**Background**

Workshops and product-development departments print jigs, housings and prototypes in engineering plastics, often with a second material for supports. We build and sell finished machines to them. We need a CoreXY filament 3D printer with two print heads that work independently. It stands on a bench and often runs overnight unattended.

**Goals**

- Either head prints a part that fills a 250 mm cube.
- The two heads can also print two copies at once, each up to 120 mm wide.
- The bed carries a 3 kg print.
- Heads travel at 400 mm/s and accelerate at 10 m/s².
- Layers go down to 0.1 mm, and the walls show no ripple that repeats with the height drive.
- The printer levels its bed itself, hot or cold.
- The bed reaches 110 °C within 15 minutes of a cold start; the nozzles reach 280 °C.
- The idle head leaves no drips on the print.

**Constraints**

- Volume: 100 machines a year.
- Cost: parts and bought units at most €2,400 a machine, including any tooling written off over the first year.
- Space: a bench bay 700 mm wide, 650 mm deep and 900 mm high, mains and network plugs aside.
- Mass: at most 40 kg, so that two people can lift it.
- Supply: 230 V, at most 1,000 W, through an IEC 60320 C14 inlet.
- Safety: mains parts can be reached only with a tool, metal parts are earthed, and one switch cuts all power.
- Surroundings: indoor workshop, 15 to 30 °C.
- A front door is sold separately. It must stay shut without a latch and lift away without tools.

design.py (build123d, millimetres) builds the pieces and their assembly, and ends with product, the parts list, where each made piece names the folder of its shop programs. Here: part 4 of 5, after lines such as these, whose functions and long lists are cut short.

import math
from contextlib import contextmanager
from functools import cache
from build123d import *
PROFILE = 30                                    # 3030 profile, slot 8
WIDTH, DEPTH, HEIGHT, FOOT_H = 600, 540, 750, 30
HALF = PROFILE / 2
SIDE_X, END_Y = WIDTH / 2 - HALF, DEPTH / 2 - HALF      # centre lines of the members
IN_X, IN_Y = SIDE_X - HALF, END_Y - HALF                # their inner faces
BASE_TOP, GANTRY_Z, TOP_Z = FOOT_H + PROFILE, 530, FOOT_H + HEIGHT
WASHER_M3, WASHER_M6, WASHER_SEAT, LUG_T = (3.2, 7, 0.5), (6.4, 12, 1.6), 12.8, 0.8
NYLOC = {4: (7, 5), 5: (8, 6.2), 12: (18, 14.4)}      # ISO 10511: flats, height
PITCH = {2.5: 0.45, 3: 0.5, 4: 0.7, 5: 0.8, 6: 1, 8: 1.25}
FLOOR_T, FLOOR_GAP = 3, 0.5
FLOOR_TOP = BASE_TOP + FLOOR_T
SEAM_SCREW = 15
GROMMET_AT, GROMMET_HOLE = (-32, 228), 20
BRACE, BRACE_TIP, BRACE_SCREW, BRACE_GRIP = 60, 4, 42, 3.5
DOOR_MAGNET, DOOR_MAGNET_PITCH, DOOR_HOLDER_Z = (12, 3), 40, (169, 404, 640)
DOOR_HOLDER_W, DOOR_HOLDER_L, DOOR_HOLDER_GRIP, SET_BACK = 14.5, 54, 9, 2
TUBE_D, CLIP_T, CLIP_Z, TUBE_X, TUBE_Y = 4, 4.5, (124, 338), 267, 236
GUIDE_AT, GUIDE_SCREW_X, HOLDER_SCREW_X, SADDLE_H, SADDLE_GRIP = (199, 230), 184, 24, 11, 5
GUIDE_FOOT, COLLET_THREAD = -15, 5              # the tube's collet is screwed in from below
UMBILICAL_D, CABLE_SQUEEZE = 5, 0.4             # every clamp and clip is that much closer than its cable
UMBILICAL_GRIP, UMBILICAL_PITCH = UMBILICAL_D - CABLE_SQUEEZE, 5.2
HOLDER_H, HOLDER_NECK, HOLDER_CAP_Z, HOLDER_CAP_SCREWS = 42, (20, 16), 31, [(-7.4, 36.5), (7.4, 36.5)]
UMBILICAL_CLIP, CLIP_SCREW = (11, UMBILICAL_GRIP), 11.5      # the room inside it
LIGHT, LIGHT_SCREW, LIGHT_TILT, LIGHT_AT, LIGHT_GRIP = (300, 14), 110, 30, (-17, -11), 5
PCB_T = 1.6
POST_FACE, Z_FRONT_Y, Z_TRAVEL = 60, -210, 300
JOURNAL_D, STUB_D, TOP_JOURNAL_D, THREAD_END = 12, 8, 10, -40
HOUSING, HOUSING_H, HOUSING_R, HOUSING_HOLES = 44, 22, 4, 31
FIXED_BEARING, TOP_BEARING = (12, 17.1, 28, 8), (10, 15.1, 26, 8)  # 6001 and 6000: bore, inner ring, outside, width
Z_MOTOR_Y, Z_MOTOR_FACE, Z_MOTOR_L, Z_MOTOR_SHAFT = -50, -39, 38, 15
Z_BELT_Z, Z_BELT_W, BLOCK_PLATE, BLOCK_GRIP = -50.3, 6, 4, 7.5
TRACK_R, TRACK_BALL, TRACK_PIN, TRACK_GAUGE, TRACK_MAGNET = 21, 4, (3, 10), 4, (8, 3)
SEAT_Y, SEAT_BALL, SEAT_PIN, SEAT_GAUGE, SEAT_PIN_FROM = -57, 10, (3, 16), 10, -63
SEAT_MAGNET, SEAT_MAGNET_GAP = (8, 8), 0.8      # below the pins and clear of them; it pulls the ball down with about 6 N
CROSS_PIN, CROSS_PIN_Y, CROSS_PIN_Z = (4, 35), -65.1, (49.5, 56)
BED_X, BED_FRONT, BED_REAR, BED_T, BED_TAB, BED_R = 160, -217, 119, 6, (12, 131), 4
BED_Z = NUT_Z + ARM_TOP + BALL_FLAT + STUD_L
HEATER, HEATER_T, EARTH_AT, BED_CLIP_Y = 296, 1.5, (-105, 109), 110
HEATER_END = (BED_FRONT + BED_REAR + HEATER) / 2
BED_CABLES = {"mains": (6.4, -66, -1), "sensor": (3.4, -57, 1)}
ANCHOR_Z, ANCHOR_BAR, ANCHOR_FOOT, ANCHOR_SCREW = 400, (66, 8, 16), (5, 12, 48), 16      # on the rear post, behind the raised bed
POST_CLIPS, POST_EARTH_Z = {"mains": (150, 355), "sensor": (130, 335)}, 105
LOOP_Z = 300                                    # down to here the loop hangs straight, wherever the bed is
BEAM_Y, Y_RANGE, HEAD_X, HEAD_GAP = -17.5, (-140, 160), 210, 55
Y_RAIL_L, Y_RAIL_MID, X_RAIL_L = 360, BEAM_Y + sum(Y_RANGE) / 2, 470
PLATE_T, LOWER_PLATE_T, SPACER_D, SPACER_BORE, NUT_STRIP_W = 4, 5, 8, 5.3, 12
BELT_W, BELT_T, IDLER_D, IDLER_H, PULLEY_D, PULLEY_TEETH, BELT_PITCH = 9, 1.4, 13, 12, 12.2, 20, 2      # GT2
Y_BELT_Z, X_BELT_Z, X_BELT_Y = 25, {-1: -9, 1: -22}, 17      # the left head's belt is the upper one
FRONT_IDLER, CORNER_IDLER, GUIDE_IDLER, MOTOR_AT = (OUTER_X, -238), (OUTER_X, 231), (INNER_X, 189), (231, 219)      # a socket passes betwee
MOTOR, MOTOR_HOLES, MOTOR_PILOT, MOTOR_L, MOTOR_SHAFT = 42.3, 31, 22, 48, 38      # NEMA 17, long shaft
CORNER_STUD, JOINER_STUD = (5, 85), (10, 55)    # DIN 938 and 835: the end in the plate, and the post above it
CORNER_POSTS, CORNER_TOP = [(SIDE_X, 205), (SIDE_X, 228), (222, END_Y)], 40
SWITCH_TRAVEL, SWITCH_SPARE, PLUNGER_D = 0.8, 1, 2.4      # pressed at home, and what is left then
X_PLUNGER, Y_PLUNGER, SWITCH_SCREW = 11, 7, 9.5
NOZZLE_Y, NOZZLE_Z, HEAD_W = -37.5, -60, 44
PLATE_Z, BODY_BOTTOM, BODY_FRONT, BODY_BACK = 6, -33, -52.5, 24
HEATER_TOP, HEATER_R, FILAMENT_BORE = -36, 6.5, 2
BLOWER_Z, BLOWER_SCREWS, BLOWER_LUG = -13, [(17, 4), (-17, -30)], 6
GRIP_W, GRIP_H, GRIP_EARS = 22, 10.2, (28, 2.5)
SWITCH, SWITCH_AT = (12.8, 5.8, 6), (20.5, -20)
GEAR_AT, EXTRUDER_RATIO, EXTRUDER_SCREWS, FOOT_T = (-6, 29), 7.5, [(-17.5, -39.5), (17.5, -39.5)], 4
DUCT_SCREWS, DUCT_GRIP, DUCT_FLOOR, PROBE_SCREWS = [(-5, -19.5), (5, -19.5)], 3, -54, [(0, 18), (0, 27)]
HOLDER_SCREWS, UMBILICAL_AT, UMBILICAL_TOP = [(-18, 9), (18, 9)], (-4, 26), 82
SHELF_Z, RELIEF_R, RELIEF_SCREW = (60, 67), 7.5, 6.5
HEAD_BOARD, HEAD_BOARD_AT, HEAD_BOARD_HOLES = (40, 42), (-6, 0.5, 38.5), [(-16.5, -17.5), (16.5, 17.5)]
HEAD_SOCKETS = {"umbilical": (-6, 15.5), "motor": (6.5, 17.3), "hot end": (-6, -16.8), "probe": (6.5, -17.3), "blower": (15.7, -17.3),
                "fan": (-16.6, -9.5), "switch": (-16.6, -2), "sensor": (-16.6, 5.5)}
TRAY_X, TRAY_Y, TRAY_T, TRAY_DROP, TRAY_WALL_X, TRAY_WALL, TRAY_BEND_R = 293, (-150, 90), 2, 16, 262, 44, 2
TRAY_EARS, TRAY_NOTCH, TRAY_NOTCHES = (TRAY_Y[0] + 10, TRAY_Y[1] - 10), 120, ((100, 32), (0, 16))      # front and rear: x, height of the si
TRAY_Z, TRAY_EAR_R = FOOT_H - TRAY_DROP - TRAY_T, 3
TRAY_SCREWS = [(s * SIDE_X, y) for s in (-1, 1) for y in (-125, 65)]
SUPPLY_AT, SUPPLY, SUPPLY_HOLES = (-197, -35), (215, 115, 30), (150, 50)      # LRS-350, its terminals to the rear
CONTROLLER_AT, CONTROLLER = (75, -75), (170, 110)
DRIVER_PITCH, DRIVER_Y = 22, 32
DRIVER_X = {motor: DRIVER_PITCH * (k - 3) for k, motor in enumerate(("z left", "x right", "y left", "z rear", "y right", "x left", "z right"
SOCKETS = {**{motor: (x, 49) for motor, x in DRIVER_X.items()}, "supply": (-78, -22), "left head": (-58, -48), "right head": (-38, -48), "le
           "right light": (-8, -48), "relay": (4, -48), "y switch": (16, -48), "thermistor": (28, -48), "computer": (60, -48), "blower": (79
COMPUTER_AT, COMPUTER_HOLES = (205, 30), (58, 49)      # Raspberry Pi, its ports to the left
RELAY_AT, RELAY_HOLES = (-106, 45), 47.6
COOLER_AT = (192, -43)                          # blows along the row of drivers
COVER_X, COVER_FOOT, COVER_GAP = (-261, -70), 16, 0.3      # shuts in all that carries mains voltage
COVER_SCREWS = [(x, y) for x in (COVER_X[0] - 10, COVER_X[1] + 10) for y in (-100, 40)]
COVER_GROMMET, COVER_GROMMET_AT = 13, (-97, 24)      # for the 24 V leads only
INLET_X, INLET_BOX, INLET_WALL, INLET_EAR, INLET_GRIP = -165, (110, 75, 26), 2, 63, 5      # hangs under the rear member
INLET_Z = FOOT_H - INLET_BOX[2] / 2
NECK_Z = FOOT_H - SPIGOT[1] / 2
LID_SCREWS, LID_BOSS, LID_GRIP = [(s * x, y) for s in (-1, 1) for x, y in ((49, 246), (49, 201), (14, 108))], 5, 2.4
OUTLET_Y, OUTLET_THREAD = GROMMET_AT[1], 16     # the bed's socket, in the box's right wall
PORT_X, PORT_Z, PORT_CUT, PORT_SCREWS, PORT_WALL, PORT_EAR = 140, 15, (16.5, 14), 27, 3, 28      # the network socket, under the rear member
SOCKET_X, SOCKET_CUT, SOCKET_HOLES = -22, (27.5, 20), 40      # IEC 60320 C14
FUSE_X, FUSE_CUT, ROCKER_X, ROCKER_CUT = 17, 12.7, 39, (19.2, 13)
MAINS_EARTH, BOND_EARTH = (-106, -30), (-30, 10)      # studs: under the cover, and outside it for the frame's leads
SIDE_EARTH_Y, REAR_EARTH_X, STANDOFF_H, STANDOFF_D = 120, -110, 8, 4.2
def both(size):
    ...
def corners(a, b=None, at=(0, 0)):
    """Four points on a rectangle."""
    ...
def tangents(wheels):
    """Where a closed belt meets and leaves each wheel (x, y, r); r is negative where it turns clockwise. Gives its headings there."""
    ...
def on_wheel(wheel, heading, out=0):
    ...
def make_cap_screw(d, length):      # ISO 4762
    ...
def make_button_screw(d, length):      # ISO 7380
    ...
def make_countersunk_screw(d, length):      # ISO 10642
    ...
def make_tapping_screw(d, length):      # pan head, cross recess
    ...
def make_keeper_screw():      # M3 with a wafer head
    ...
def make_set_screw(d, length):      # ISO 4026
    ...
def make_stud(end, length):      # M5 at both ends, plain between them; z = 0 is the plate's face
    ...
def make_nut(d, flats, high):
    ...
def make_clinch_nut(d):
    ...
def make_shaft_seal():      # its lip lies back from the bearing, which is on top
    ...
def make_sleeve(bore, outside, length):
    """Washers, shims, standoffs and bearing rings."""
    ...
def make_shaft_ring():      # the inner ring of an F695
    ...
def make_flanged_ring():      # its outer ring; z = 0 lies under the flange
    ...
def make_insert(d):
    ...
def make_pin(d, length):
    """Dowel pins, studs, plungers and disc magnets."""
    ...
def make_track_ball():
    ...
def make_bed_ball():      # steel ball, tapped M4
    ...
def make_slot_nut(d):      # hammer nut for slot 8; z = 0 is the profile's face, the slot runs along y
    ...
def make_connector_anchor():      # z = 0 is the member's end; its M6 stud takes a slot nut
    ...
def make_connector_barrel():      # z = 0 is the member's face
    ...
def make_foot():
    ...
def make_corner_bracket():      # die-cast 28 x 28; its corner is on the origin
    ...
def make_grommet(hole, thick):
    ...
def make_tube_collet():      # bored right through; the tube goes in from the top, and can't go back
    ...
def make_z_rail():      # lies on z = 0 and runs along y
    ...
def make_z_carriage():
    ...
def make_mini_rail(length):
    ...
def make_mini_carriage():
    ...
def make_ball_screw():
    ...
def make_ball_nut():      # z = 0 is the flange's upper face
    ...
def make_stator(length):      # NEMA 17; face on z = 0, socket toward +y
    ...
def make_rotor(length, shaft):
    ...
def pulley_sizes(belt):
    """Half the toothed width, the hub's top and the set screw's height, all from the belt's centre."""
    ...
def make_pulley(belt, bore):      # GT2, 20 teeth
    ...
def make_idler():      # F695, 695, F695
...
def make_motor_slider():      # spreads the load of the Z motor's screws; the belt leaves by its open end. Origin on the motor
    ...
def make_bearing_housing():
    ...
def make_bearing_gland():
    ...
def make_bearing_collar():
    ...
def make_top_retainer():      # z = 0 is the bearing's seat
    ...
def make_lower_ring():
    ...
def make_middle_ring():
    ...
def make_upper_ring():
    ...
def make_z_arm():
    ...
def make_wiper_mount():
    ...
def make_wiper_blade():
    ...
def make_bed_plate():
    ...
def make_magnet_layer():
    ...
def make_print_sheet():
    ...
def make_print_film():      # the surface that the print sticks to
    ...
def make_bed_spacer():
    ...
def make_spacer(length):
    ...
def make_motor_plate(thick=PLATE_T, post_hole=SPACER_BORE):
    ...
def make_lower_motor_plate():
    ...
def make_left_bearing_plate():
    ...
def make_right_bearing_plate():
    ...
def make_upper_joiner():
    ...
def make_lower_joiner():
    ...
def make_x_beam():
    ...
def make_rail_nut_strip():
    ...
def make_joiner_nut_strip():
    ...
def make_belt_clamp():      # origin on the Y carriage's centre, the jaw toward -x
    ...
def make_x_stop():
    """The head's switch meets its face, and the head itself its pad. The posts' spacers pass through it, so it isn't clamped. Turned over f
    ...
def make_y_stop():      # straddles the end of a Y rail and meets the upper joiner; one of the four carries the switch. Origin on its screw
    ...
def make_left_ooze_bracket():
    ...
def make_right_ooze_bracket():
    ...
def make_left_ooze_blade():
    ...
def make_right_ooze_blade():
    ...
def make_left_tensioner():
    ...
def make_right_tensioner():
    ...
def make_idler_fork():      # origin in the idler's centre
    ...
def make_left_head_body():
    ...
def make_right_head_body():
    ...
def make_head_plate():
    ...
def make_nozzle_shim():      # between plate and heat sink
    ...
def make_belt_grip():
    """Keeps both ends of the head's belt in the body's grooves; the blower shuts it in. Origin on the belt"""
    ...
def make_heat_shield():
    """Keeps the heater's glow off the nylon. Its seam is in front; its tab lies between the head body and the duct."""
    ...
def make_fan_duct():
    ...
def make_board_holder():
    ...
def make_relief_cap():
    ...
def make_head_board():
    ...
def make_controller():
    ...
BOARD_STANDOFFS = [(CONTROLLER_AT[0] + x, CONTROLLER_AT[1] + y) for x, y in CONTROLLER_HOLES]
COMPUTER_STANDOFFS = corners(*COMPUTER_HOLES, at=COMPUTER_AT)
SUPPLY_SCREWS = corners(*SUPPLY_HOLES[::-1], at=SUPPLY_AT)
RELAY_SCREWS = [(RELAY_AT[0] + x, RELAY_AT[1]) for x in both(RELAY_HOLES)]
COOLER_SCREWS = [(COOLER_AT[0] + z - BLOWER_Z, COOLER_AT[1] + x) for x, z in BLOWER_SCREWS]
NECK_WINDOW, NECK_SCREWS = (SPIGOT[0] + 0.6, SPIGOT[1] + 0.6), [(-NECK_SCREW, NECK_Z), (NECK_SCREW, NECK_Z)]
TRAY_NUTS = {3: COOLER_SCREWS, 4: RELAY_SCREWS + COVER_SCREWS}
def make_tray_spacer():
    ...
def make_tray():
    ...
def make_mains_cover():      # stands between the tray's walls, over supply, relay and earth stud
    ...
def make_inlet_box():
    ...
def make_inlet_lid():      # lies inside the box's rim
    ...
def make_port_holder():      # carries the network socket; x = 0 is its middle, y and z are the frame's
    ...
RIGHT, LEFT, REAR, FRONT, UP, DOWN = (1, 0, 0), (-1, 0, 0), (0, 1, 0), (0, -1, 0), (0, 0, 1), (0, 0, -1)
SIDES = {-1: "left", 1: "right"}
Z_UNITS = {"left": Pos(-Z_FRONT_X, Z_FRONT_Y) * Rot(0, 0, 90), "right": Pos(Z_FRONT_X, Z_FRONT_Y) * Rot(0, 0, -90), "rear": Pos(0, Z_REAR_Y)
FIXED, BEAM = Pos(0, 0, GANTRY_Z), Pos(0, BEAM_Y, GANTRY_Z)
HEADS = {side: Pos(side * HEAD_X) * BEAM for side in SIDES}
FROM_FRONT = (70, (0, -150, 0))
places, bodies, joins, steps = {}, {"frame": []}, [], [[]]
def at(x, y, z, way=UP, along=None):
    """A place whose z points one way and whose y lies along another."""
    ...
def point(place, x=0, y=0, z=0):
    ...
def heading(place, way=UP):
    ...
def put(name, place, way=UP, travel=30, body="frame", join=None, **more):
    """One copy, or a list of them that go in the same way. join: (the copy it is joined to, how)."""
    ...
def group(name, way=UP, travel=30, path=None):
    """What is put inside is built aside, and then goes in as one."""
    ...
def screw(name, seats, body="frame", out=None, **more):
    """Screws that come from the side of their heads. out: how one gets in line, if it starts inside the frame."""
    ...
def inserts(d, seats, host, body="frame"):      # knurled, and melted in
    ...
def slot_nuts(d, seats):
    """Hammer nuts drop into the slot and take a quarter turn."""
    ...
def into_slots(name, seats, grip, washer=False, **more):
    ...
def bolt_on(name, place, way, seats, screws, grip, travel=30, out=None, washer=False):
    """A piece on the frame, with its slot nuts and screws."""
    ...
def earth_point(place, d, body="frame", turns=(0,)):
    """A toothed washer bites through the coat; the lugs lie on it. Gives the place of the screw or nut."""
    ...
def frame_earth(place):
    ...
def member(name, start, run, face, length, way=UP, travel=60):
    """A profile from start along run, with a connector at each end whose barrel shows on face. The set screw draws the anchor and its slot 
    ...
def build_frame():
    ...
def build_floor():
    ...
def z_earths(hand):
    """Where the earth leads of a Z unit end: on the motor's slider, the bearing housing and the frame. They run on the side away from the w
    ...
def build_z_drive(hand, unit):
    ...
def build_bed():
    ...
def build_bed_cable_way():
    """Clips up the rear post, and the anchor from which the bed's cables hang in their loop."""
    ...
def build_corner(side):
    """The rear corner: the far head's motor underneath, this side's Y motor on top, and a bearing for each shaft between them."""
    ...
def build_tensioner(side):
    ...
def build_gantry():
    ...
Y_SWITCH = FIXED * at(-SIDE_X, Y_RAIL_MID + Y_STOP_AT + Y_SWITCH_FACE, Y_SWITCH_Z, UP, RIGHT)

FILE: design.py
def build_top():
    z, under = TOP_Z - HALF, TOP_Z - PROFILE
    for side, hand in SIDES.items():
        with group(f"top {hand} member", UP, 40):
            member("Top side member", (side * SIDE_X, -IN_Y, z), REAR, (side, 0, 0), 2 * IN_Y)
    for name, y, face in (("front", -END_Y, FRONT), ("rear", END_Y, REAR)):
        with group(f"top {name} member", UP, 40):
            member("Cross member", (-IN_X, y, z), RIGHT, face, 2 * IN_X)
    for side in SIDES:
        x, inward = side * IN_X, (-side, 0, 0)
        bolt_on("Corner brace", at(x, -END_Y, under, (0, -side, 0), DOWN), FRONT,
                [at(x, -END_Y, under - BRACE_SCREW, inward, UP), at(x - side * BRACE_SCREW, -END_Y, under, DOWN, RIGHT)], "Cap screw M6x12", BRACE_GRIP, 40, FROM_FRONT, washer=True)
        bolt_on("Corner bracket", at(x, IN_Y, z, (0, 0, side), FRONT), UP,
                [at(x, IN_Y - 19, z, inward, REAR), at(x - side * 19, IN_Y, z, FRONT, RIGHT)], "Button screw M6x12", 4.5, 40, (30, (0, 0, 60)))
        for y in (-LIGHT_SCREW, LIGHT_SCREW):
            bolt_on("Light bracket", at(side * SIDE_X, y, under, UP, (0, side, 0)), DOWN, [at(side * SIDE_X, y, under, DOWN)], "Cap screw M5x12", LIGHT_GRIP)
        put("Light bar", lights[side], heading(lights[side]))
        screw("Tapping screw 2.9x9.5", [lights[side] * Pos(x, y, PCB_T) for x, y in LIGHT_HOLES], out=(80, (0, -DEPTH, 0)))


lights = {side: at(side * SIDE_X, 0, TOP_Z - PROFILE, UP, (0, side, 0)) * Location(light_plane()) for side in SIDES}


def build_fittings():
    for side, hand in SIDES.items():
        for z in DOOR_HOLDER_Z:
            seat, place = at(side * IN_X, -END_Y, z, (-side, 0, 0), UP), at(side * IN_X, -END_Y, z, (0, 0, -side), REAR)
            holder = bolt_on("Magnet holder", place, FRONT, [seat], "Cap screw M5x16", DOOR_HOLDER_GRIP, out=FROM_FRONT)
            put("Door magnet", [place * at(DOOR_HOLDER_W / 2, SET_BACK - HALF, v, REAR) for v in both(DOOR_MAGNET_PITCH)], FRONT, join=(holder, "glue"))
        for z in CLIP_Z:
            bolt_on("Tube clip", at(side * SIDE_X, IN_Y, z, (0, 0, side), REAR), FRONT, [at(side * SIDE_X, IN_Y, z, FRONT, UP)], "Cap screw M6x12", CLIP_T)
        seats = [FIXED * at(side * GUIDE_SCREW_X, END_Y, 0, UP, RIGHT)]
        slot_nuts(5, seats)
        with group(hand + " tube guide", UP, 40):
            foot = FIXED * at(side * GUIDE_AT[0], GUIDE_AT[1], GUIDE_FOOT, DOWN)
            inserts(6, [foot], put(f"{hand.title()} tube guide", FIXED))
            put("Tube collet", foot, DOWN)
        into_slots("Cap screw M5x12", seats, SADDLE_GRIP)
    bolt_on("Cable holder", FIXED * Pos(0, END_Y), UP, [FIXED * at(s * HOLDER_SCREW_X, END_Y, 0, UP, RIGHT) for s in SIDES], "Cap screw M5x12", SADDLE_GRIP)
    put("Holder cap", FIXED * Pos(0, END_Y), REAR)
    screw("Tapping screw 2.2x13", [FIXED * at(x, END_Y + HOLDER_NECK[1] / 2, z, REAR) for x, z in HOLDER_CAP_SCREWS])
    clip = FIXED * at(0, DEPTH / 2, -HALF, REAR)
    bolt_on("Umbilical clip", clip, REAR, [clip * at(CLIP_SCREW, 0, 0, UP, RIGHT)], "Button screw M4x8", LUG_T)


TRAY, DECK = Pos(0, 0, TRAY_Z), TRAY_Z + TRAY_T
MAINS_LUGS, BOND_LUGS = {"supply": 60, "inlet": 0, "bed": -60}, {"side": 45, "rear": -15, "post": -75, "floor": -135}      # how each is turned on its stud
FRAME_EARTHS = {"side": at(-IN_X, SIDE_EARTH_Y, FOOT_H + HALF, RIGHT), "rear": at(REAR_EARTH_X, IN_Y, FOOT_H + HALF, FRONT, RIGHT),
                "post": at(-HALF, END_Y, POST_EARTH_Z, LEFT, DOWN)}
OUTLET = at(INLET_X + INLET_BOX[0] / 2, OUTLET_Y, INLET_Z, RIGHT, UP)


def build_mains():
    """All mains wiring is done on the bench, with box and tray open, and is then shut in."""
    with group("mains inlet", REAR):
        box = put("Inlet box", Pos(INLET_X))
        put("Bed socket", OUTLET, RIGHT)
        put("Socket nut M16", OUTLET * at(0, 0, -INLET_WALL, DOWN), path=[[-12, 0, 0], [0, 0, -40]])
        socket, fuse, rocker = (at(INLET_X + x, DEPTH / 2, INLET_Z, REAR) for x in (SOCKET_X, FUSE_X, ROCKER_X))
        put("Mains inlet", socket, REAR)
        screw("Tapping screw 2.9x9.5", [socket * Pos(x, 0, 3) for x in both(SOCKET_HOLES)])
        put("Fuse holder", fuse, REAR, 40, join=(box, "snap"))
        put("Mains switch", rocker, REAR, join=(box, "snap"))
    screw("Tapping screw 2.9x9.5", [at(INLET_X + x, TRAY_Y[1] - TRAY_T, z, FRONT) for x, z in NECK_SCREWS], out=(15, (0, 0, 50)))
    put("Power supply", Pos(*SUPPLY_AT, DECK) * Rot(0, 0, 90), UP, 50)
    screw("Button screw M4x5", [TRAY * at(*p, 0, DOWN) for p in SUPPLY_SCREWS])
    put("Relay", Pos(*RELAY_AT, DECK), UP, 50)
    screw("Button screw M4x8", [Pos(*p, DECK + 3) for p in RELAY_SCREWS])
    put("Locknut M4", earth_point(Pos(*MAINS_EARTH, DECK), 4, turns=MAINS_LUGS.values()))
    lid = Pos(INLET_X, 0, FOOT_H - INLET_BOX[2])
    put("Inlet lid", lid, DOWN)
    screw("Tapping screw 2.9x9.5", [lid * at(x, y, LID_BOSS - LID_GRIP, DOWN) for x, y in LID_SCREWS])
    with group("mains cover", UP, 50):
        put("Mains cover", TRAY)
        put("Cover grommet", TRAY * at(COVER_X[1] - TRAY_T, *COVER_GROMMET_AT, RIGHT), RIGHT)
    screw("Button screw M4x8", [Pos(*p, DECK + TRAY_T) for p in COVER_SCREWS])


def build_tray():
    seats = [at(x, y, FOOT_H, DOWN) for x, y in TRAY_SCREWS]
    ears, port_ears = ([at(middle + s * ear, END_Y, FOOT_H, DOWN, RIGHT) for s in SIDES] for middle, ear in ((INLET_X, INLET_EAR), (PORT_X, PORT_EAR)))
    slot_nuts(5, seats + ears + port_ears)
    for name in ("side", "rear"):
        frame_earth(FRAME_EARTHS[name])
    with group("electrics", DOWN, 60):
        copy = put("Tray", TRAY)
        put("Standoff M3", [TRAY * Pos(*p) for p in BOARD_STANDOFFS], DOWN, join=(copy, "press"))
        put("Standoff M2.5", [TRAY * Pos(*p) for p in COMPUTER_STANDOFFS], DOWN, join=(copy, "press"))
        for d, points in TRAY_NUTS.items():
            put(f"Clinch nut M{d}", [TRAY * at(*p, 0, DOWN) for p in points], DOWN, join=(copy, "press"))
        put("Earth stud", [TRAY * Pos(*p) for p in (MAINS_EARTH, BOND_EARTH)], DOWN, join=(copy, "press"))
        build_mains()
        put("Locknut M4", earth_point(Pos(*BOND_EARTH, DECK), 4, turns=BOND_LUGS.values()))
        for y, (x, sill) in zip((TRAY_Y[0] + TRAY_T / 2, TRAY_Y[1] - TRAY_T / 2), TRAY_NOTCHES):
            put("Edge grommet", TRAY * Pos(x, y, sill), join=(copy, "clamp"))
        put("Blower", TRAY * at(*COOLER_AT, TRAY_T, RIGHT, UP) * Pos(0, -BODY_BACK, -BLOWER_Z))
        screw("Cap screw M3x10", [Pos(*p, DECK + BLOWER_LUG) for p in COOLER_SCREWS])
        with group("controller", UP, 50):
            board = TRAY * Pos(*CONTROLLER_AT, STANDOFF_H)
            controller = put("Controller", board)
            put("Stepper driver", [board * Pos(x, DRIVER_Y, PCB_T) for x in DRIVER_X.values()], join=(controller, "solder"))
        screw("Cap screw M3x8", [TRAY * Pos(*p, STANDOFF_H + PCB_T) for p in BOARD_STANDOFFS])
        put("Computer", TRAY * Pos(*COMPUTER_AT, STANDOFF_H) * Rot(0, 0, 180))
        screw("Cap screw M2.5x6", [TRAY * Pos(*p, STANDOFF_H + PCB_T) for p in COMPUTER_STANDOFFS])
        put("Tray spacer", [Pos(*p, DECK) for p in TRAY_SCREWS])
    into_slots("Cap screw M5x25", seats, TRAY_DROP + TRAY_T)
    into_slots("Cap screw M5x12", ears, INLET_GRIP)
    put("Bed plug", OUTLET, path=[[10, 0, 0], [0, 0, -40]])
    with group("network socket", DOWN):
        put("Port holder", Pos(PORT_X))
        put("Network socket", at(PORT_X, DEPTH / 2 - PORT_WALL, PORT_Z, REAR), FRONT)
        screw("Button screw M3x8", [at(PORT_X + x, DEPTH / 2, PORT_Z, REAR) for x in both(PORT_SCREWS)])
    into_slots("Cap screw M5x12", port_ears, INLET_GRIP)


def build():
    build_frame()
    build_floor()
    for hand, unit in Z_UNITS.items():
        build_z_drive(hand, unit)
    build_bed()
    build_bed_cable_way()
    for side in SIDES:
        build_corner(side)
        build_tensioner(side)
    build_gantry()
    build_fittings()
    build_top()
    build_tray()
    put("Foot", [Pos(x, y) for x, y in corners(2 * SIDE_X, 2 * END_Y)], DOWN)


def placed(name, piece):
    return [place * piece for place in places[name]]


# ======== Belts, tubes and leads
def route(d, corner_points, body="frame", base=Pos()):
    """Straight runs between the corners, joined by bends of a little over three diameters."""
    spots = [Vector(point(base, *p)) for p in corner_points]
    ways = [(b - a).normalized() for a, b in zip(spots, spots[1:])]
    through = [(spots[0], ways[0])]
    for spot, before, after in zip(spots[1:], ways, ways[1:]):
        reach = 3.4 * d * math.tan(math.radians(before.get_angle(after)) / 2)
        through += [(spot - before * reach, before), (spot + after * reach, after)]
    return [[body, [round(v, 2) for v in spot], [round(v, 3) for v in way]] for spot, way in through + [(spots[-1], ways[-1])]]


def cable(d, *parts, finish="black rubber"):
    return {"d": d, "finish": finish, "through": [p for part in parts for p in part]}


def lead(d, *corner_points, finish="black rubber"):
    return cable(d, route(d, corner_points), finish=finish)


def pair(d, corner_points, body="frame", base=Pos()):
    """Two wires side by side."""
    shifts = [Pos(s, s, s) for s in both(0.72 * d)]
    return [cable(d, route(d, corner_points, body, base * shift)) for shift in shifts]


BELT_CORDS = 6


def x_belt_ends(side):
    """Both ends of a head's belt, from the fixed run round a joiner's idler to the head."""
    wheels, cords = x_belt_wheels(side), []
    wraps, y = tangents(wheels), BEAM_Y + X_BELT_Y
    for k in range(BELT_CORDS):
        z = GANTRY_Z + X_BELT_Z[side] + BELT_W / BELT_CORDS * (k - (BELT_CORDS - 1) / 2)
        jaw = [[SIDES[side] + " head", [side * (HEAD_X + x), y, z], [side, 0, 0]] for x in both(-GRIP_W)]
        fixed = [["frame", [side * x, end, z], FRONT] for x, end in X_BELT_ENDS]
        first, last = ([["gantry", [*(round(v, 2) for v in on_wheel(wheel, h, math.copysign(0.1, wheel[2]))), z], [round(math.cos(h), 3), round(math.sin(h), 3), 0]]
                        for h in (meets, (meets + leaves) / 2, leaves)] for wheel, (meets, leaves) in ((wheels[0], wraps[0]), (wheels[-1], wraps[-1])))
        cords += [cable(BELT_W / BELT_CORDS, jaw[:1], first, fixed[:1]), cable(BELT_W / BELT_CORDS, fixed[1:], last, jaw[1:])]
    return cords


def filament_tube(side):
    """One tube from the floor to the extruder. Its arch is 490 long as it stands; the far corner of the bed takes 610.
    The head draws the rest from the 260 that lie on the floor, through the clips and the guide's collet, which holds it against going back."""
    x, (guide_x, guide_y), head = side * TUBE_X, GUIDE_AT, SIDES[side] + " head"
    floor = FLOOR_TOP + TUBE_D / 2 + 0.2
    rising = [["frame", [x, y, z], way] for y, z, way in ((-67, floor, REAR), (TUBE_Y - 45, floor, REAR), (TUBE_Y, floor + 45, UP), (TUBE_Y, CLIP_Z[1] + 10, UP))]
    rising += [["frame", [side * (guide_x + 34), guide_y + 3, 408], [-side, 0, 0.9]]] + [["frame", [side * guide_x, guide_y, z], UP] for z in (480, GANTRY_Z + 45)]
    arch = [["gantry", [side * 203, 85, 729], FRONT], [head, point(HEADS[side], 0, NOZZLE_Y, 72), DOWN], [head, point(HEADS[side], 0, NOZZLE_Y, 62), DOWN]]
    return [cable(TUBE_D, rising, arch, finish="grey plastic")]


def plug(socket, z):
    """A lead's first two corners: on its socket of the controller, and straight above it."""
    x, y = CONTROLLER_AT[0] + SOCKETS[socket][0], CONTROLLER_AT[1] + SOCKETS[socket][1]
    return [(x, y, TRAY_Z + STANDOFF_H + PCB_T + 6), (x, y, z)]


def up_rear_upright(side, socket, lane):
    """From the controller, under the rear member and into the upright's rear slot. lane: 0 to 3, side by side."""
    x, y = side * SIDE_X + (-2, 2, 0, 0)[lane], DEPTH / 2 + (-1.7, -1.7, -5, -7.3)[lane]
    notch, run, out, low = side * (38 + 5 * lane), side * (256 - 5 * lane), DEPTH / 2 + 5 + 4 * lane, 22
    return plug(socket, 46) + [(notch, 60, 44), (notch, 125, 44), (run, 150, 44), (run, 205, low), (run, out, low), (x, out, 42), (x, y, 100 + 15 * lane)], x, y


def corner_leads(side):
    hand, (motor_x, motor_y), back = SIDES[side], MOTOR_AT, DEPTH / 2 + 6
    socket_y, leads = motor_y + MOTOR / 2 + 5, []
    start, x, y = up_rear_upright(side, "x " + SIDES[-side], 0)
    z = GANTRY_Z - PROFILE - LOWER_PLATE_T - MOTOR_L + 4.5
    leads.append(lead(3.5, *start, (x, y, z - 50), (x, back, z), (side * motor_x, back, z), (side * motor_x, socket_y, z)))
    start, x, y = up_rear_upright(side, "y " + hand, 1)
    z = GANTRY_Z + CORNER_TOP + PLATE_T + MOTOR_L - 4.5
    leads.append(lead(3.5, *start, (x, y, z - 95), (x, back, z - 48), (side * motor_x, back, z - 48), (side * motor_x, back, z), (side * motor_x, socket_y, z)))
    start, x, y = up_rear_upright(side, hand + " light", 2)
    z, end = TOP_Z - PROFILE - 4, point(lights[side], side * (LIGHT[0] / 2 - 3), 0, PCB_T + 2)
    leads.append(lead(2.2, *start, (x, y, z - 50), (x, back, z), (side * (IN_X - 4), back, z), (side * (IN_X - 4), 190, z), (end[0], 170, end[2]), end))
    if side < 0:
        start, x, y = up_rear_upright(side, "y switch", 3)
        end, out = point(Y_SWITCH, -SWITCH[0], 0, -SWITCH[2] / 2), -WIDTH / 2 - 3
        leads += pair(1.2, [*start, (x, y, end[2] - 60), (x, back, end[2]), (out, back, end[2]), (out, end[1] + 12, end[2]), (end[0], end[1] + 12, end[2]), end])
    return leads


def head_socket(socket):
    """A lead's last two corners: behind its socket of the head board, and on it."""
    x, y, z = HEAD_BOARD_AT[0] - HEAD_SOCKETS[socket][0], HEAD_BOARD_AT[1] + PCB_T, HEAD_BOARD_AT[2] + HEAD_SOCKETS[socket][1]
    return [(x, y + 15, z), (x, y + 6, z)]


def umbilical(side):
    """Its sheath is clamped at both ends of the arch. Below the head's clamp its four cores bend into the plug."""
    head, x, back, low, bared = SIDES[side] + " head", side * UMBILICAL_PITCH / 2, (DEPTH + UMBILICAL_GRIP) / 2, side * 30, SHELF_Z[0] + 2
    fixed = route(UMBILICAL_D, plug(head, 50) + [(low, 45, 50), (low, 75, 32.5), (low, 150, 32.5), (low, 205, 22), (low, back + 6, 22), (x, back, 70),
                                                 (x, back, GANTRY_Z + 5), (x, END_Y, GANTRY_Z + 25), (x, END_Y, GANTRY_Z + HOLDER_H + 2)])
    sheath = cable(UMBILICAL_D, fixed, [["gantry", [side * 160, 75, 750], [side * 0.62, -0.78, 0]]],
                   route(UMBILICAL_D, [(*UMBILICAL_AT, UMBILICAL_TOP + 12), (*UMBILICAL_AT, bared)], head, HEADS[side]))
    core = [(*UMBILICAL_AT, bared), (*UMBILICAL_AT, head_socket("umbilical")[0][2]), *head_socket("umbilical")]
    return [sheath] + [cable(1.6, route(1.6, [(x + u, y + v, z - v * (k > 0)) for k, (x, y, z) in enumerate(core)], head, HEADS[side])) for u, v in corners(1.7)]


def head_leads(side):
    def to(socket, d, *corner_points):
        """Thin wires go in pairs; the others are sheathed cables."""
        way = d, [*corner_points, *head_socket(socket)], SIDES[side] + " head", HEADS[side]
        return pair(*way) if d < 1.2 else [cable(d, route(*way))]
    x = HEAD_W / 2 + 1.6
    leads = [to("hot end", 2, (HEATER_R, NOZZLE_Y, -39), (x, NOZZLE_Y, -39), (x, NOZZLE_Y, 19), (x, 17, 19)),
             to("fan", 1, (20, -57, 0), (x + 2, -57, 0), (x + 2, -44, 22), (x + 2, 17, 29.5)),
             to("blower", 1, (-12, 34, 7), (-12, 34, 21.5)),
             to("motor", 1.8, (GEAR_AT[0], -15, 47), (GEAR_AT[0], -15, 70), (-21, 5, 70), (-21, 27, 70), (-18, 27, 55.5)),
             to("sensor", 1.4, (8, -32, 52), (18, -32, 52), (24, 17, 46.5)),
             to("switch", 0.9, (side * 21, SWITCH_AT[1], 5.1), (side * 26.3, SWITCH_AT[1], 5.1), (side * 26.3, SWITCH_AT[1], 22), (side * 29, -10, 37.5), (side * 29, 17, 37.5))]
    if side < 0:
        leads.append(to("probe", 1.6, (0, 32, DUCT_FLOOR - 1.2), (0, 48.5, DUCT_FLOOR - 1.2), (0, 48.5, 12), (-12, 30, 21.5)))
    return [wire for wires in leads for wire in wires]

def bed_cable(name, start, over):
    """A sheathed cable for drag chains: through the floor's grommet, up the rear post and over to the anchor, from which it hangs in a loop to the bed.
    The loop is 420 long, and keeps 25 from the arm. over: where it rises beside the anchor, and how high above it."""
    (d, x, side), (r, screw), top = BED_CABLES[name], p_clip_sizes(name), ANCHOR_Z + over[2]
    post, y, (low, high) = (-HALF - r, END_Y - side * screw), END_Y - ANCHOR_BAR[1] / 2 - r, POST_CLIPS[name]
    fixed = route(d, [*start, (*post, low - 12), (*post, high + 12), (*over[:2], high + 35), (*over[:2], top), (x, y, top), (x, y, LOOP_Z)])
    return cable(d, fixed, route(d, [(x, BED_REAR + 25, BED_Z - r - 4 * d), (x, BED_REAR + 25, BED_Z - r), (x, HEATER_END, BED_Z - r)], "bed"))


def bed_leads():
    """Live, neutral and earth share one sheath, which ends in the heater's potting; from there the earth core lies slack to its lug."""
    (x, y), lug = GROMMET_AT, [(EARTH_AT[0] + u, EARTH_AT[1], BED_Z - LUG_T - 2) for u in (14, 22)]
    earth = route(2, [lug[0], lug[1], (lug[1][0], HEATER_END - 16, BED_Z - 5), (LEAD_EXIT[0], HEATER_END - 16, BED_Z - 5)], "bed")
    return [bed_cable("mains", [point(OUTLET, 0, 0, BED_PLUG_L), (x - 3, y, INLET_Z), (x - 3, y, 85)], (-23, 267, 38)),
            bed_cable("sensor", plug("thermistor", 48) + [(-40, 50, 37), (-40, 200, 37), (x + 4, y - 3, 42), (x + 4, y - 3, 80)], (-23, 246, 26)),
            cable(2, earth, finish="green plastic")]


LIVE, NEUTRAL, EARTH = ({"finish": colour + " plastic"} for colour in ("brown", "blue", "green"))


def terminal(k, z=49):
    """A lead's last two corners: above one of the supply's terminals, and on it. From the right: L, N, earth, three minus, three plus."""
    x, y = SUPPLY_AT[0] + 9.5 * (4 - k), SUPPLY_AT[1] + SUPPLY[0] / 2 - 9.5
    return [(x, y, z), (x, y, DECK + 18)]


def relay(u, v):
    """The same for the relay; its mains side is to the rear."""
    return [(RELAY_AT[0] + 22 * u, RELAY_AT[1] + 14 * v, z) for z in (51, DECK + 25)]


def lug(stud, turns, name, z):
    """A lead's first three corners: in its lug on one of the tray's studs, straight on, and up."""
    place = Pos(*stud, DECK + (list(turns).index(name) + 1) * LUG_T + 2) * Rot(0, 0, turns[name])
    return [point(place, 0, 14), point(place, 0, 24), (*point(place, 0, 24)[:2], z)]


def mains_leads():
    """Inlet, fuse and switch, and through the neck to the supply; from there through the relay and back to the bed's socket."""
    def tab(x, z, deep, *turns):
        return [(INLET_X + u, DEPTH / 2 - v, INLET_Z + w) for u, v, w in ((x, deep, z), *turns)]

    def outlet(y, x):
        return [(INLET_X + u, v, INLET_Z) for u, v in ((INLET_BOX[0] / 2 - 10, OUTLET_Y + y), (x, OUTLET_Y + y), (x, 206))]

    def neck(x, row, z):
        x, level, y = INLET_X + x, NECK_Z + 1.2 * row, TRAY_Y[1] - 11.5 + 0.2 * row
        return [(x, 200, level), (x, y, level), (x, y, z)]
    return [lead(2.2, *tab(SOCKET_X - 7, -2, 24, (SOCKET_X - 7, 58, -2), (FUSE_X - 2.5, 58, -2)), *tab(FUSE_X - 2.5, 0, 32), **LIVE),
            lead(2.2, *tab(FUSE_X + 2.5, 0, 32, (FUSE_X + 2.5, 54, -3), (ROCKER_X + 4, 54, -3)), *tab(ROCKER_X + 4, -3, 17), **LIVE),
            lead(2.2, *tab(SOCKET_X + 7, -2, 24, (SOCKET_X + 7, 43, -8), (ROCKER_X - 4, 43, -8)), *tab(ROCKER_X - 4, -3, 17), **NEUTRAL),
            lead(2.2, *tab(ROCKER_X + 4, 3, 17, (ROCKER_X + 4, 56, 8)), *neck(1.5, 1, 49), *terminal(0), **LIVE),
            lead(2.2, *tab(ROCKER_X - 4, 3, 17, (ROCKER_X - 4, 48, 8)), *neck(-1.5, 1, 49), *terminal(1), **NEUTRAL),
            lead(2.2, *tab(SOCKET_X, 2, 24, (SOCKET_X, 45, 8)), *neck(-4.5, 1, 52), (-137, 72, 52), (-137, 10, 52), *lug(MAINS_EARTH, MAINS_LUGS, "inlet", 48)[::-1], **EARTH),
            lead(2.2, *lug(MAINS_EARTH, MAINS_LUGS, "supply", 49), *terminal(2), **EARTH),
            lead(2.2, *terminal(0, 51)[::-1], *relay(-1, 1), **LIVE),
            lead(2.2, *outlet(-3, 31), *neck(4.5, -1, 43), (-110, 78, 51), *relay(1, 1), **LIVE),
            lead(2.2, *outlet(0, 28), *neck(-3, -1, 46), *terminal(1, 46), **NEUTRAL),
            lead(2.2, *outlet(3, 25), *neck(1, -1, 40), (-74.5, 78, 40), (-74.5, 10, 40), *lug(MAINS_EARTH, MAINS_LUGS, "bed", 40)[::-1], **EARTH)]


def bond_leads():
    """From the tray's second stud to the frame, the rear post and the floor."""
    def to(name, *corner_points):
        return lead(2.2, *lug(BOND_EARTH, BOND_LUGS, name, 54), *corner_points, *(point(FRAME_EARTHS[name], 0, y, LUG_T + 2) for y in (28, 16)), **EARTH)
    x, y = GROMMET_AT
    floor = [(-u, SEAM_SCREW, BASE_TOP - FLOOR_T - LUG_T - 2) for u in (32, 16)]
    return [to("side", (-52, 100, 54), (-240, 160, 54)), to("rear", (-48, 100, 54), (-82, 215, 54)),
            to("post", (-43, 100, 54), (-43, 215, 48), (x + 3, y + 4, 48), (x + 3, y + 4, 72)),
            lead(2.2, *lug(BOND_EARTH, BOND_LUGS, "floor", 38), (-32, -10, 54), *floor, **EARTH)]


def z_earth_leads():
    """From each Z motor's slider to the bearing housing, and from there to the frame."""
    leads, up = [], LUG_T + 2
    for hand in Z_UNITS:
        slider, housing, member_face = z_earths(hand)
        leads.append(lead(2.2, point(slider, 0, 14, up), point(slider, 0, 26, up), point(slider, 0, 26, up - 40),
                          point(housing, 0, -26, up + LUG_T), point(housing, 0, -14, up + LUG_T), **EARTH))
        leads.append(lead(2.2, point(housing, 0, 14, up), point(housing, 0, 20, up), point(member_face, 0, HOUSING / 2 + up, up), point(member_face, 0, 16, up), **EARTH))
    return leads


def tray_leads():
    """What leaves the mains cover goes through its grommet."""
    def grommet(u, v):
        return [(x, COVER_GROMMET_AT[0] + u, TRAY_Z + COVER_GROMMET_AT[1] + v) for x in (COVER_X[1] + 25, COVER_X[1] - 20)]
    socket_z, board_z, y = BASE_TOP + Z_MOTOR_FACE + Z_MOTOR_L - 4.5, TRAY_Z + STANDOFF_H, COVER_GROMMET_AT[0]
    socket = {hand: point(unit, 0, Z_MOTOR_Y - MOTOR / 2 - 5, socket_z) for hand, unit in Z_UNITS.items()}
    header, port = (COMPUTER_AT[0] + 15, COMPUTER_AT[1] - 24.5), (COMPUTER_AT[0] - 54, COMPUTER_AT[1] - 18, board_z + 8)
    return [*(lead(3, *plug("supply", 38.5), *grommet(u, 2), (-135, y + u, 49), (terminal(k)[0][0], -30, 49), *terminal(k), finish=finish)
              for u, k, finish in ((1.6, 4, "black rubber"), (-1.6, 7, "red plastic"))),
            *(lead(1.4, *plug("relay", 42), (-25, -115, 42), *grommet(u, -2.5), (RELAY_AT[0] + 22 * u, -50, 51), *relay(u, -1)) for u in (-1, 1)),
            lead(3, *plug("computer", 48), (*header, 48), (*header, board_z + 10)),
            lead(5, port, (75, port[1], port[2]), (50, 55, 35), (50, 112, 35), (PORT_X, 180, PORT_Z), (PORT_X, DEPTH / 2 - PORT_WALL - 28, PORT_Z), finish="grey plastic"),
            *pair(1, [*plug("blower", 42), (COOLER_AT[0] - 16, COOLER_AT[1] + 16, 42), (COOLER_AT[0] - 16, COOLER_AT[1] + 16, DECK + 20)]),
            lead(3.5, *plug("z left", 52), (60, -100, 52), (60, Z_FRONT_Y, socket_z), socket["left"]),
            lead(3.5, *plug("z right", 52), (105, -60, 52), (105, Z_FRONT_Y, socket_z), socket["right"]),
            lead(3.5, *plug("z rear", 52), (24, 40, 52), (0, 70, socket_z), socket["rear"])]


def cables():
    each_side = (x_belt_ends, filament_tube, corner_leads, head_leads, umbilical)
    return [c for side in SIDES for kind in each_side for c in kind(side)] + mains_leads() + bond_leads() + z_earth_leads() + bed_leads() + tray_leads()


# ======== Parts list
EXTRUDED, PLATE, SHEET = "aluminium 6063-T6", "aluminium 6061-T6", "aluminium 5052-H32"
BLACK, ANODISED, PRINTED = "#101010 paint", "black anodised", "#1e1e1e plastic"
Z_GUIDE, Y_GUIDE, X_GUIDE = "linear guide HGR15 with HGH15CA carriage", "linear guide MGN12 with MGN12H carriage", "linear guide MGN12 with two MGN12H carriages"
BALL_SCREW = "ball screw 1605, C7, with SFS1605 nut"
X_MICROSWITCH, Y_MICROSWITCH = "microswitch with long plunger, 24 V 1 A", "microswitch with plunger and fixing hole, 24 V 1 A"
F695 = "flanged ball bearing F695, 5 x 13 x 4"
Z_STEPPER, BELT_STEPPER = "stepper motor NEMA 17 x 38, 24 V 1.7 A, 0.45 N m", "stepper motor NEMA 17 x 48 with 38 mm shaft, 24 V 2 A, 0.55 N m"
HOT_END = "high-flow hot end 24 V 60 W with heat sink, thermistor and 0.4 nozzle"
EXTRUDER = "planetary extruder 7.5:1 with 36 mm stepper motor 24 V 0.85 A and filament sensor"


def made(folder, material, finish, **more):
    return {"folder": folder, "material": material, "finish": finish, **more}


def unit(name, material, finish, grams, threads=None):
    return {"bought": name, "material": material, "finish": finish, "grams": grams, **({"threads": threads} if threads else {})}


def thread(d, start, end, male=False, pitch=None):
    return {"male": male, "d": d, "pitch": pitch or PITCH[d], "from": list(start), "to": list(end)}


def taps(d, points, z, depth):
    return [thread(d, (x, y, z), (x, y, z + depth)) for x, y in points]


def hub_tap(belt, bore):
    z = pulley_sizes(belt)[2]
    return [thread(3, (0, 8, z), (0, bore / 2, z))] + [thread(3, (8, 0, z), (bore / 2, 0, z))] * (belt == BELT_W)


def stud_threads(end, length):
    return [thread(5, (0, 0, -end), (0, 0, 0), male=True), thread(5, (0, 0, length - 16), (0, 0, length), male=True)]


def z_move(z):
    return {"z " + hand: z for hand in Z_UNITS}


if __name__ == "__main__":
    build()
    assembly = Compound(children=[
        *placed("Upright", make_upright()),  # Upright
        *placed("Cross member", make_cross_member()),  # Cross member
        *placed("Rear member", make_rear_member()),  # Rear member
        *placed("Side member", make_side_member()),  # Side member
        *placed("Top side member", make_top_side_member()),  # Top side member
        *placed("Z post", make_z_post()),  # Z post
        *placed("Front floor", make_front_floor()),  # Front floor
        *placed("Rear floor", make_rear_floor()),  # Rear floor
        *placed("Seam strap", make_seam_strap()),  # Seam strap
        *placed("Corner brace", make_corner_brace()),  # Corner brace
        *placed("Magnet holder", make_magnet_holder()),  # Magnet holder
        *placed("Tube clip", make_tube_clip()),  # Tube clip
        *placed("Left tube guide", make_left_tube_guide()),  # Left tube guide
        *placed("Right tube guide", make_right_tube_guide()),  # Right tube guide
        *placed("Light bracket", make_light_bracket()),  # Light bracket
        *placed("Left tensioner", make_left_tensioner()),  # Left tensioner
        *placed("Right tensioner", make_right_tensioner()),  # Right tensioner
        *placed("Idler fork", make_idler_fork()),  # Idler fork
        *placed("X stop", make_x_stop()),  # X stop
        *placed("Y stop", make_y_stop()),  # Y stop
        *placed("Left Z block", make_left_z_block()),  # Left Z block
        *placed("Right Z block", make_right_z_block()),  # Right Z block
        *placed("Rear Z block", make_rear_z_block()),  # Rear Z block
        *placed("Top retainer", make_top_retainer()),  # Top retainer
        *placed("Lower ring", make_lower_ring()),  # Lower ring
        *placed("Upper ring", make_upper_ring()),  # Upper ring
        *placed("Z arm", make_z_arm()),  # Z arm
        *placed("Wiper mount", make_wiper_mount()),  # Wiper mount
        *placed("Belt clamp", make_belt_clamp()),  # Belt clamp
        *placed("Left ooze bracket", make_left_ooze_bracket()),  # Left ooze bracket
        *placed("Right ooze bracket", make_right_ooze_bracket()),  # Right ooze bracket
        *placed("Left head body", make_left_head_body()),  # Left head body
        *placed("Right head body", make_right_head_body()),  # Right head body
        *placed("Inlet box", make_inlet_box()),  # Inlet box
        *placed("Inlet lid", make_inlet_lid()),  # Inlet lid
        *placed("Port holder", make_port_holder()),  # Port holder
        *placed("Belt grip", make_belt_grip()),  # Belt grip
        *placed("Fan duct", make_fan_duct()),  # Fan duct
        *placed("Board holder", make_board_holder()),  # Board holder
        *placed("Relief cap", make_relief_cap()),  # Relief cap
        *placed("Cable holder", make_cable_holder()),  # Cable holder
        *placed("Holder cap", make_holder_cap()),  # Holder cap
        *placed("Cable anchor", make_cable_anchor()),  # Cable anchor
        *placed("Bearing housing", make_bearing_housing()),  # Bearing housing
        *placed("Bearing gland", make_bearing_gland()),  # Bearing gland
        *placed("Bearing collar", make_bearing_collar()),  # Bearing collar
        *placed("Middle ring", make_middle_ring()),  # Middle ring
        *placed("Motor slider", make_motor_slider()),  # Motor slider
        *placed("Bed plate", make_bed_plate()),  # Bed plate
        *placed("Bed spacer", make_bed_spacer()),  # Bed spacer
        *placed("Tray spacer", make_tray_spacer()),  # Tray spacer
        *placed("Rail nut strip", make_rail_nut_strip()),  # Rail nut strip
        *placed("Joiner nut strip", make_joiner_nut_strip()),  # Joiner nut strip
        *placed("Wiper blade", make_wiper_blade()),  # Wiper blade
        *placed("Print sheet", make_print_sheet()),  # Print sheet
        *placed("Spacer 9", make_spacer(9)),  # Spacer 9
        *placed("Spacer 15", make_spacer(15)),  # Spacer 15
        *placed("Spacer 27", make_spacer(27)),  # Spacer 27
        *placed("Spacer 36", make_spacer(36)),  # Spacer 36
        *placed("Motor plate", make_motor_plate()),  # Motor plate
        *placed("Lower motor plate", make_lower_motor_plate()),  # Lower motor plate
        *placed("Left bearing plate", make_left_bearing_plate()),  # Left bearing plate
        *placed("Right bearing plate", make_right_bearing_plate()),  # Right bearing plate
        *placed("Upper joiner", make_upper_joiner()),  # Upper joiner
        *placed("Lower joiner", make_lower_joiner()),  # Lower joiner
        *placed("Head plate", make_head_plate()),  # Head plate
        *placed("X beam", make_x_beam()),  # X beam
        *placed("Left ooze blade", make_left_ooze_blade()),  # Left ooze blade
        *placed("Right ooze blade", make_right_ooze_blade()),  # Right ooze blade
        *placed("Nozzle shim", make_nozzle_shim()),  # Nozzle shim
        *placed("Heat shield", make_heat_shield()),  # Heat shield
        *placed("Tray", make_tray()),  # Tray
        *placed("Mains cover", make_mains_cover()),  # Mains cover
        *placed("Light bar", make_light_bar()),  # Light bar
        *placed("Head board", make_head_board()),  # Head board
        *placed("Controller", make_controller()),  # Controller
        *placed("Foot", make_foot()),  # Foot
        *placed("Connector barrel", make_connector_barrel()),  # Connector barrel
        *placed("Connector anchor", make_connector_anchor()),  # Connector anchor
        *placed("Corner bracket", make_corner_bracket()),  # Corner bracket
        *placed("Grommet", make_grommet(GROMMET_HOLE, FLOOR_T)),  # Grommet
        *placed("Cover grommet", make_grommet(COVER_GROMMET, TRAY_T)),  # Cover grommet
        *placed("Tube collet", make_tube_collet()),  # Tube collet
        *placed("Z rail", make_z_rail()),  # Z rail
        *placed("Z carriage", make_z_carriage()),  # Z carriage
        *placed("Y rail", make_mini_rail(Y_RAIL_L)),  # Y rail
        *placed("Y carriage", make_mini_carriage()),  # Y carriage
        *placed("X rail", make_mini_rail(X_RAIL_L)),  # X rail
        *placed("X carriage", make_mini_carriage()),  # X carriage
        *placed("Ball screw", make_ball_screw()),  # Ball screw
        *placed("Ball nut", make_ball_nut()),  # Ball nut
        *placed("Z motor stator", make_stator(Z_MOTOR_L)),  # Z motor stator
        *placed("Z motor rotor", make_rotor(Z_MOTOR_L, Z_MOTOR_SHAFT)),  # Z motor rotor
        *placed("Belt motor stator", make_stator(MOTOR_L)),  # Belt motor stator
        *placed("Belt motor rotor", make_rotor(MOTOR_L, MOTOR_SHAFT)),  # Belt motor rotor
        *placed("Z motor pulley", make_pulley(Z_BELT_W, 5)),  # Z motor pulley
        *placed("Screw pulley", make_pulley(Z_BELT_W, STUB_D)),  # Screw pulley
        *placed("Belt pulley", make_pulley(BELT_W, 5)),  # Belt pulley
        *placed("Idler", make_idler()),  # Idler
        *placed("Z belt", make_z_belt()),  # Z belt
        *placed("Y belt", make_y_belt()),  # Y belt
        *placed("X belt", make_x_belt()),  # X belt
        *placed("Shaft seal", make_shaft_seal()),  # Shaft seal
        *placed("Bed ball", make_bed_ball()),  # Bed ball
        *placed("Bed heater", make_heater()),  # Bed heater
        *placed("Magnet layer", make_magnet_layer()),  # Magnet layer
        *placed("Print film", make_print_film()),  # Print film
        *placed("X switch", make_switch()),  # X switch
        *placed("X switch plunger", make_pin(PLUNGER_D, X_PLUNGER)),  # X switch plunger
        *placed("Y switch", make_switch(screwed=True)),  # Y switch
        *placed("Y switch plunger", make_pin(PLUNGER_D, Y_PLUNGER)),  # Y switch plunger
        *placed("Hot end", make_hot_end()),  # Hot end
        *placed("Heat sink", make_heat_sink()),  # Heat sink
        *placed("Hot end fan", make_fan()),  # Hot end fan
        *placed("Blower", make_blower()),  # Blower
        *placed("Extruder housing", make_extruder_housing()),  # Extruder housing
        *placed("Extruder gear", make_extruder_gear()),  # Extruder gear
        *placed("Extruder stator", make_extruder_stator()),  # Extruder stator
        *placed("Extruder rotor", make_extruder_rotor()),  # Extruder rotor
        *placed("Bed probe", make_probe()),  # Bed probe
        *placed("Power supply", make_supply()),  # Power supply
        *placed("Relay", make_relay()),  # Relay
        *placed("Mains inlet", make_inlet()),  # Mains inlet
        *placed("Fuse holder", make_fuse_holder()),  # Fuse holder
        *placed("Mains switch", make_rocker()),  # Mains switch
        *placed("Bed plug", make_bed_plug()),  # Bed plug
        *placed("Bed socket", make_bed_socket()),  # Bed socket
        *placed("Computer", make_computer()),  # Computer
        *placed("Stepper driver", make_stepper_driver()),  # Stepper driver
        *placed("Network socket", make_network_socket()),  # Network socket
        *placed("Socket nut M16", make_nut(OUTLET_THREAD, 19, 3)),  # Socket nut M16
        *placed("Keeper screw M3x30", make_keeper_screw()),  # Keeper screw M3x30
        *placed("Stud M5x55", make_stud(*JOINER_STUD)),  # Stud M5x55
        *placed("Stud M5x85", make_stud(*CORNER_STUD)),  # Stud M5x85
        *placed("Slot nut M3", make_slot_nut(3)),  # Slot nut M3
        *placed("Slot nut M4", make_slot_nut(4)),  # Slot nut M4
        *placed("Slot nut M5", make_slot_nut(5)),  # Slot nut M5
        *placed("Slot nut M6", make_slot_nut(6)),  # Slot nut M6
        *placed("Shim", make_sleeve(5.1, SPACER_D, 1)),  # Shim
        *placed("Spacer 2", make_sleeve(SPACER_BORE, SPACER_D, 2)),  # Spacer 2
        *placed("Spacer 3", make_sleeve(SPACER_BORE, SPACER_D, 3)),  # Spacer 3
        *placed("Fixed bearing inner ring", make_sleeve(FIXED_BEARING[0], FIXED_BEARING[1], FIXED_BEARING[3])),  # Fixed bearing inner ring
        *placed("Fixed bearing outer ring", make_sleeve(FIXED_BEARING[1] + 0.6, FIXED_BEARING[2], FIXED_BEARING[3])),  # Fixed bearing outer ring
        *placed("Top bearing inner ring", make_sleeve(TOP_BEARING[0], TOP_BEARING[1], TOP_BEARING[3])),  # Top bearing inner ring
        *placed("Top bearing outer ring", make_sleeve(TOP_BEARING[1] + 0.6, TOP_BEARING[2], TOP_BEARING[3])),  # Top bearing outer ring
        *placed("Shaft bearing inner ring", make_shaft_ring()),  # Shaft bearing inner ring
        *placed("Shaft bearing outer ring", make_flanged_ring()),  # Shaft bearing outer ring
        *placed("Locknut M12", make_nut(JOURNAL_D, *NYLOC[12])),  # Locknut M12
        *placed("Locknut M5", make_nut(5, *NYLOC[5])),  # Locknut M5
        *placed("Locknut M4", make_nut(4, *NYLOC[4])),  # Locknut M4
        *placed("Jam nut M5", make_nut(5, 8, 2.5)),  # Jam nut M5
        *placed("Clinch nut M3", make_clinch_nut(3)),  # Clinch nut M3
        *placed("Clinch nut M4", make_clinch_nut(4)),  # Clinch nut M4
        *placed("Earth stud", make_pin(4, 12)),  # Earth stud
        *placed("Nut M6", make_nut(6, 10, 5.2)),  # Nut M6
        *placed("Lock washer M4", make_sleeve(4.3, 8, LUG_T)),  # Lock washer M4
        *placed("Lock washer M6", make_sleeve(6.4, 11, LUG_T)),  # Lock washer M6
        *placed("Earth lug M4", make_earth_lug(4)),  # Earth lug M4
        *placed("Earth lug M6", make_earth_lug(6)),  # Earth lug M6
        *placed("Mains clip", make_p_clip("mains")),  # Mains clip
        *placed("Sensor clip", make_p_clip("sensor")),  # Sensor clip
        *placed("Umbilical clip", make_cable_clip(*UMBILICAL_CLIP)),  # Umbilical clip
        *placed("Edge grommet", make_edge_grommet()),  # Edge grommet
        *placed("Washer M6", make_sleeve(*WASHER_M6)),  # Washer M6
        *placed("Washer M3", make_sleeve(*WASHER_M3)),  # Washer M3
        *placed("Insert M3", make_insert(3)),  # Insert M3
        *placed("Insert M4", make_insert(4)),  # Insert M4
        *placed("Insert M5", make_insert(5)),  # Insert M5
        *placed("Insert M6", make_insert(6)),  # Insert M6
        *placed("Standoff M3", make_sleeve(3, STANDOFF_D, STANDOFF_H)),  # Standoff M3
        *placed("Standoff M2.5", make_sleeve(2.5, STANDOFF_D, STANDOFF_H)),  # Standoff M2.5
        *placed("Track pin", make_pin(*TRACK_PIN)),  # Track pin
        *placed("Seat pin", make_pin(*SEAT_PIN)),  # Seat pin
        *placed("Cross pin", make_pin(*CROSS_PIN)),  # Cross pin
        *placed("Track ball", make_track_ball()),  # Track ball
        *placed("Track magnet", make_pin(*TRACK_MAGNET)),  # Track magnet
        *placed("Seat magnet", make_pin(*SEAT_MAGNET)),  # Seat magnet
        *placed("Door magnet", make_pin(*DOOR_MAGNET)),  # Door magnet
        *placed("Set screw M3x4", make_set_screw(3, 4)),  # Set screw M3x4
        *placed("Set screw M8x12", make_set_screw(8, 12)),  # Set screw M8x12
        *placed("Cap screw M2.5x6", make_cap_screw(2.5, 6)),  # Cap screw M2.5x6
        *placed("Cap screw M3x8", make_cap_screw(3, 8)),  # Cap screw M3x8
        *placed("Cap screw M3x10", make_cap_screw(3, 10)),  # Cap screw M3x10
        *placed("Cap screw M3x16", make_cap_screw(3, 16)),  # Cap screw M3x16
        *placed("Cap screw M3x25", make_cap_screw(3, 25)),  # Cap screw M3x25
        *placed("Cap screw M4x16", make_cap_screw(4, 16)),  # Cap screw M4x16
        *placed("Cap screw M5x12", make_cap_screw(5, 12)),  # Cap screw M5x12
        *placed("Cap screw M5x16", make_cap_screw(5, 16)),  # Cap screw M5x16
        *placed("Cap screw M5x25", make_cap_screw(5, 25)),  # Cap screw M5x25
        *placed("Cap screw M5x30", make_cap_screw(5, 30)),  # Cap screw M5x30
        *placed("Cap screw M5x50", make_cap_screw(5, 50)),  # Cap screw M5x50
        *placed("Cap screw M6x12", make_cap_screw(6, 12)),  # Cap screw M6x12
        *placed("Cap screw M6x16", make_cap_screw(6, 16)),  # Cap screw M6x16
        *placed("Button screw M3x6", make_button_screw(3, 6)),  # Button screw M3x6
        *placed("Button screw M3x8", make_button_screw(3, 8)),  # Button screw M3x8
        *placed("Button screw M3x14", make_button_screw(3, 14)),  # Button screw M3x14
        *placed("Button screw M4x5", make_button_screw(4, 5)),  # Button screw M4x5
        *placed("Button screw M4x6", make_button_screw(4, 6)),  # Button screw M4x6
        *placed("Button screw M4x8", make_button_screw(4, 8)),  # Button screw M4x8
        *placed("Button screw M4x10", make_button_screw(4, 10)),  # Button screw M4x10
        *placed("Button screw M5x16", make_button_screw(5, 16)),  # Button screw M5x16
        *placed("Button screw M5x25", make_button_screw(5, 25)),  # Button screw M5x25
        *placed("Button screw M6x8", make_button_screw(6, 8)),  # Button screw M6x8
        *placed("Button screw M6x12", make_button_screw(6, 12)),  # Button screw M6x12
        *placed("Button screw M8x20", make_button_screw(8, 20)),  # Button screw M8x20
        *placed("Countersunk screw M3x10", make_countersunk_screw(3, 10)),  # Countersunk screw M3x10
        *placed("Countersunk screw M3x14", make_countersunk_screw(3, 14)),  # Countersunk screw M3x14
        *placed("Countersunk screw M4x25", make_countersunk_screw(4, 25)),  # Countersunk screw M4x25
        *placed("Tapping screw 2.2x6.5", make_tapping_screw(2.2, 6.5)),  # Tapping screw 2.2x6.5
        *placed("Tapping screw 2.2x13", make_tapping_screw(2.2, 13)),  # Tapping screw 2.2x13
        *placed("Tapping screw 2.9x9.5", make_tapping_screw(2.9, 9.5)),  # Tapping screw 2.9x9.5
        *placed("Tapping screw 2.9x13", make_tapping_screw(2.9, 13)),  # Tapping screw 2.9x13
        *placed("Tapping screw 2.9x16", make_tapping_screw(2.9, 16)),  # Tapping screw 2.9x16
    ])
    product = {
        "name": "CoreXY 3D printer with two heads and ball-screw Z upgrade",
        "yearly": 100,
        "pieces": {
            "Upright": made("upright", EXTRUDED, ANODISED),
            "Cross member": made("cross_member", EXTRUDED, ANODISED),
            "Rear member": made("rear_member", EXTRUDED, ANODISED),
            "Side member": made("side_member", EXTRUDED, ANODISED),
            "Top side member": made("top_side_member", EXTRUDED, ANODISED),
            "Z post": made("z_post", EXTRUDED, ANODISED),
            "Front floor": made("front_floor", SHEET, "#303030 paint"),
            "Rear floor": made("rear_floor", SHEET, "#303030 paint"),
            "Seam strap": made("seam_strap", SHEET, "aluminium"),
            "Corner brace": made("corner_brace", "ASA", PRINTED),
            "Magnet holder": made("magnet_holder", "ASA", PRINTED),
            "Tube clip": made("tube_clip", "ASA", PRINTED),
            "Left tube guide": made("left_tube_guide", "ASA", PRINTED),
            "Right tube guide": made("right_tube_guide", "ASA", PRINTED),
            "Light bracket": made("light_bracket", "ASA", PRINTED),
            "Left tensioner": made("left_tensioner", "ASA", PRINTED),
            "Right tensioner": made("right_tensioner", "ASA", PRINTED),
            "Idler fork": made("idler_fork", "ASA", PRINTED),
            "X stop": made("x_stop", "ASA", PRINTED),
            "Y stop": made("y_stop", "PA12", PRINTED),
            "Left Z block": made("left_z_block", "PA12", PRINTED),
            "Right Z block": made("right_z_block", "PA12", PRINTED),
            "Rear Z block": made("rear_z_block", "PA12", PRINTED),
            "Top retainer": made("top_retainer", "PA12", PRINTED),
            "Lower ring": made("lower_ring", "PA12", PRINTED),
            "Upper ring": made("upper_ring", "PA12", PRINTED),
            "Z arm": made("z_arm", "PA12", PRINTED),
            "Wiper mount": made("wiper_mount", "PA12", PRINTED),
            "Belt clamp": made("belt_clamp", "PA12", PRINTED),
            "Left ooze bracket": made("left_ooze_bracket", "PA12", PRINTED),
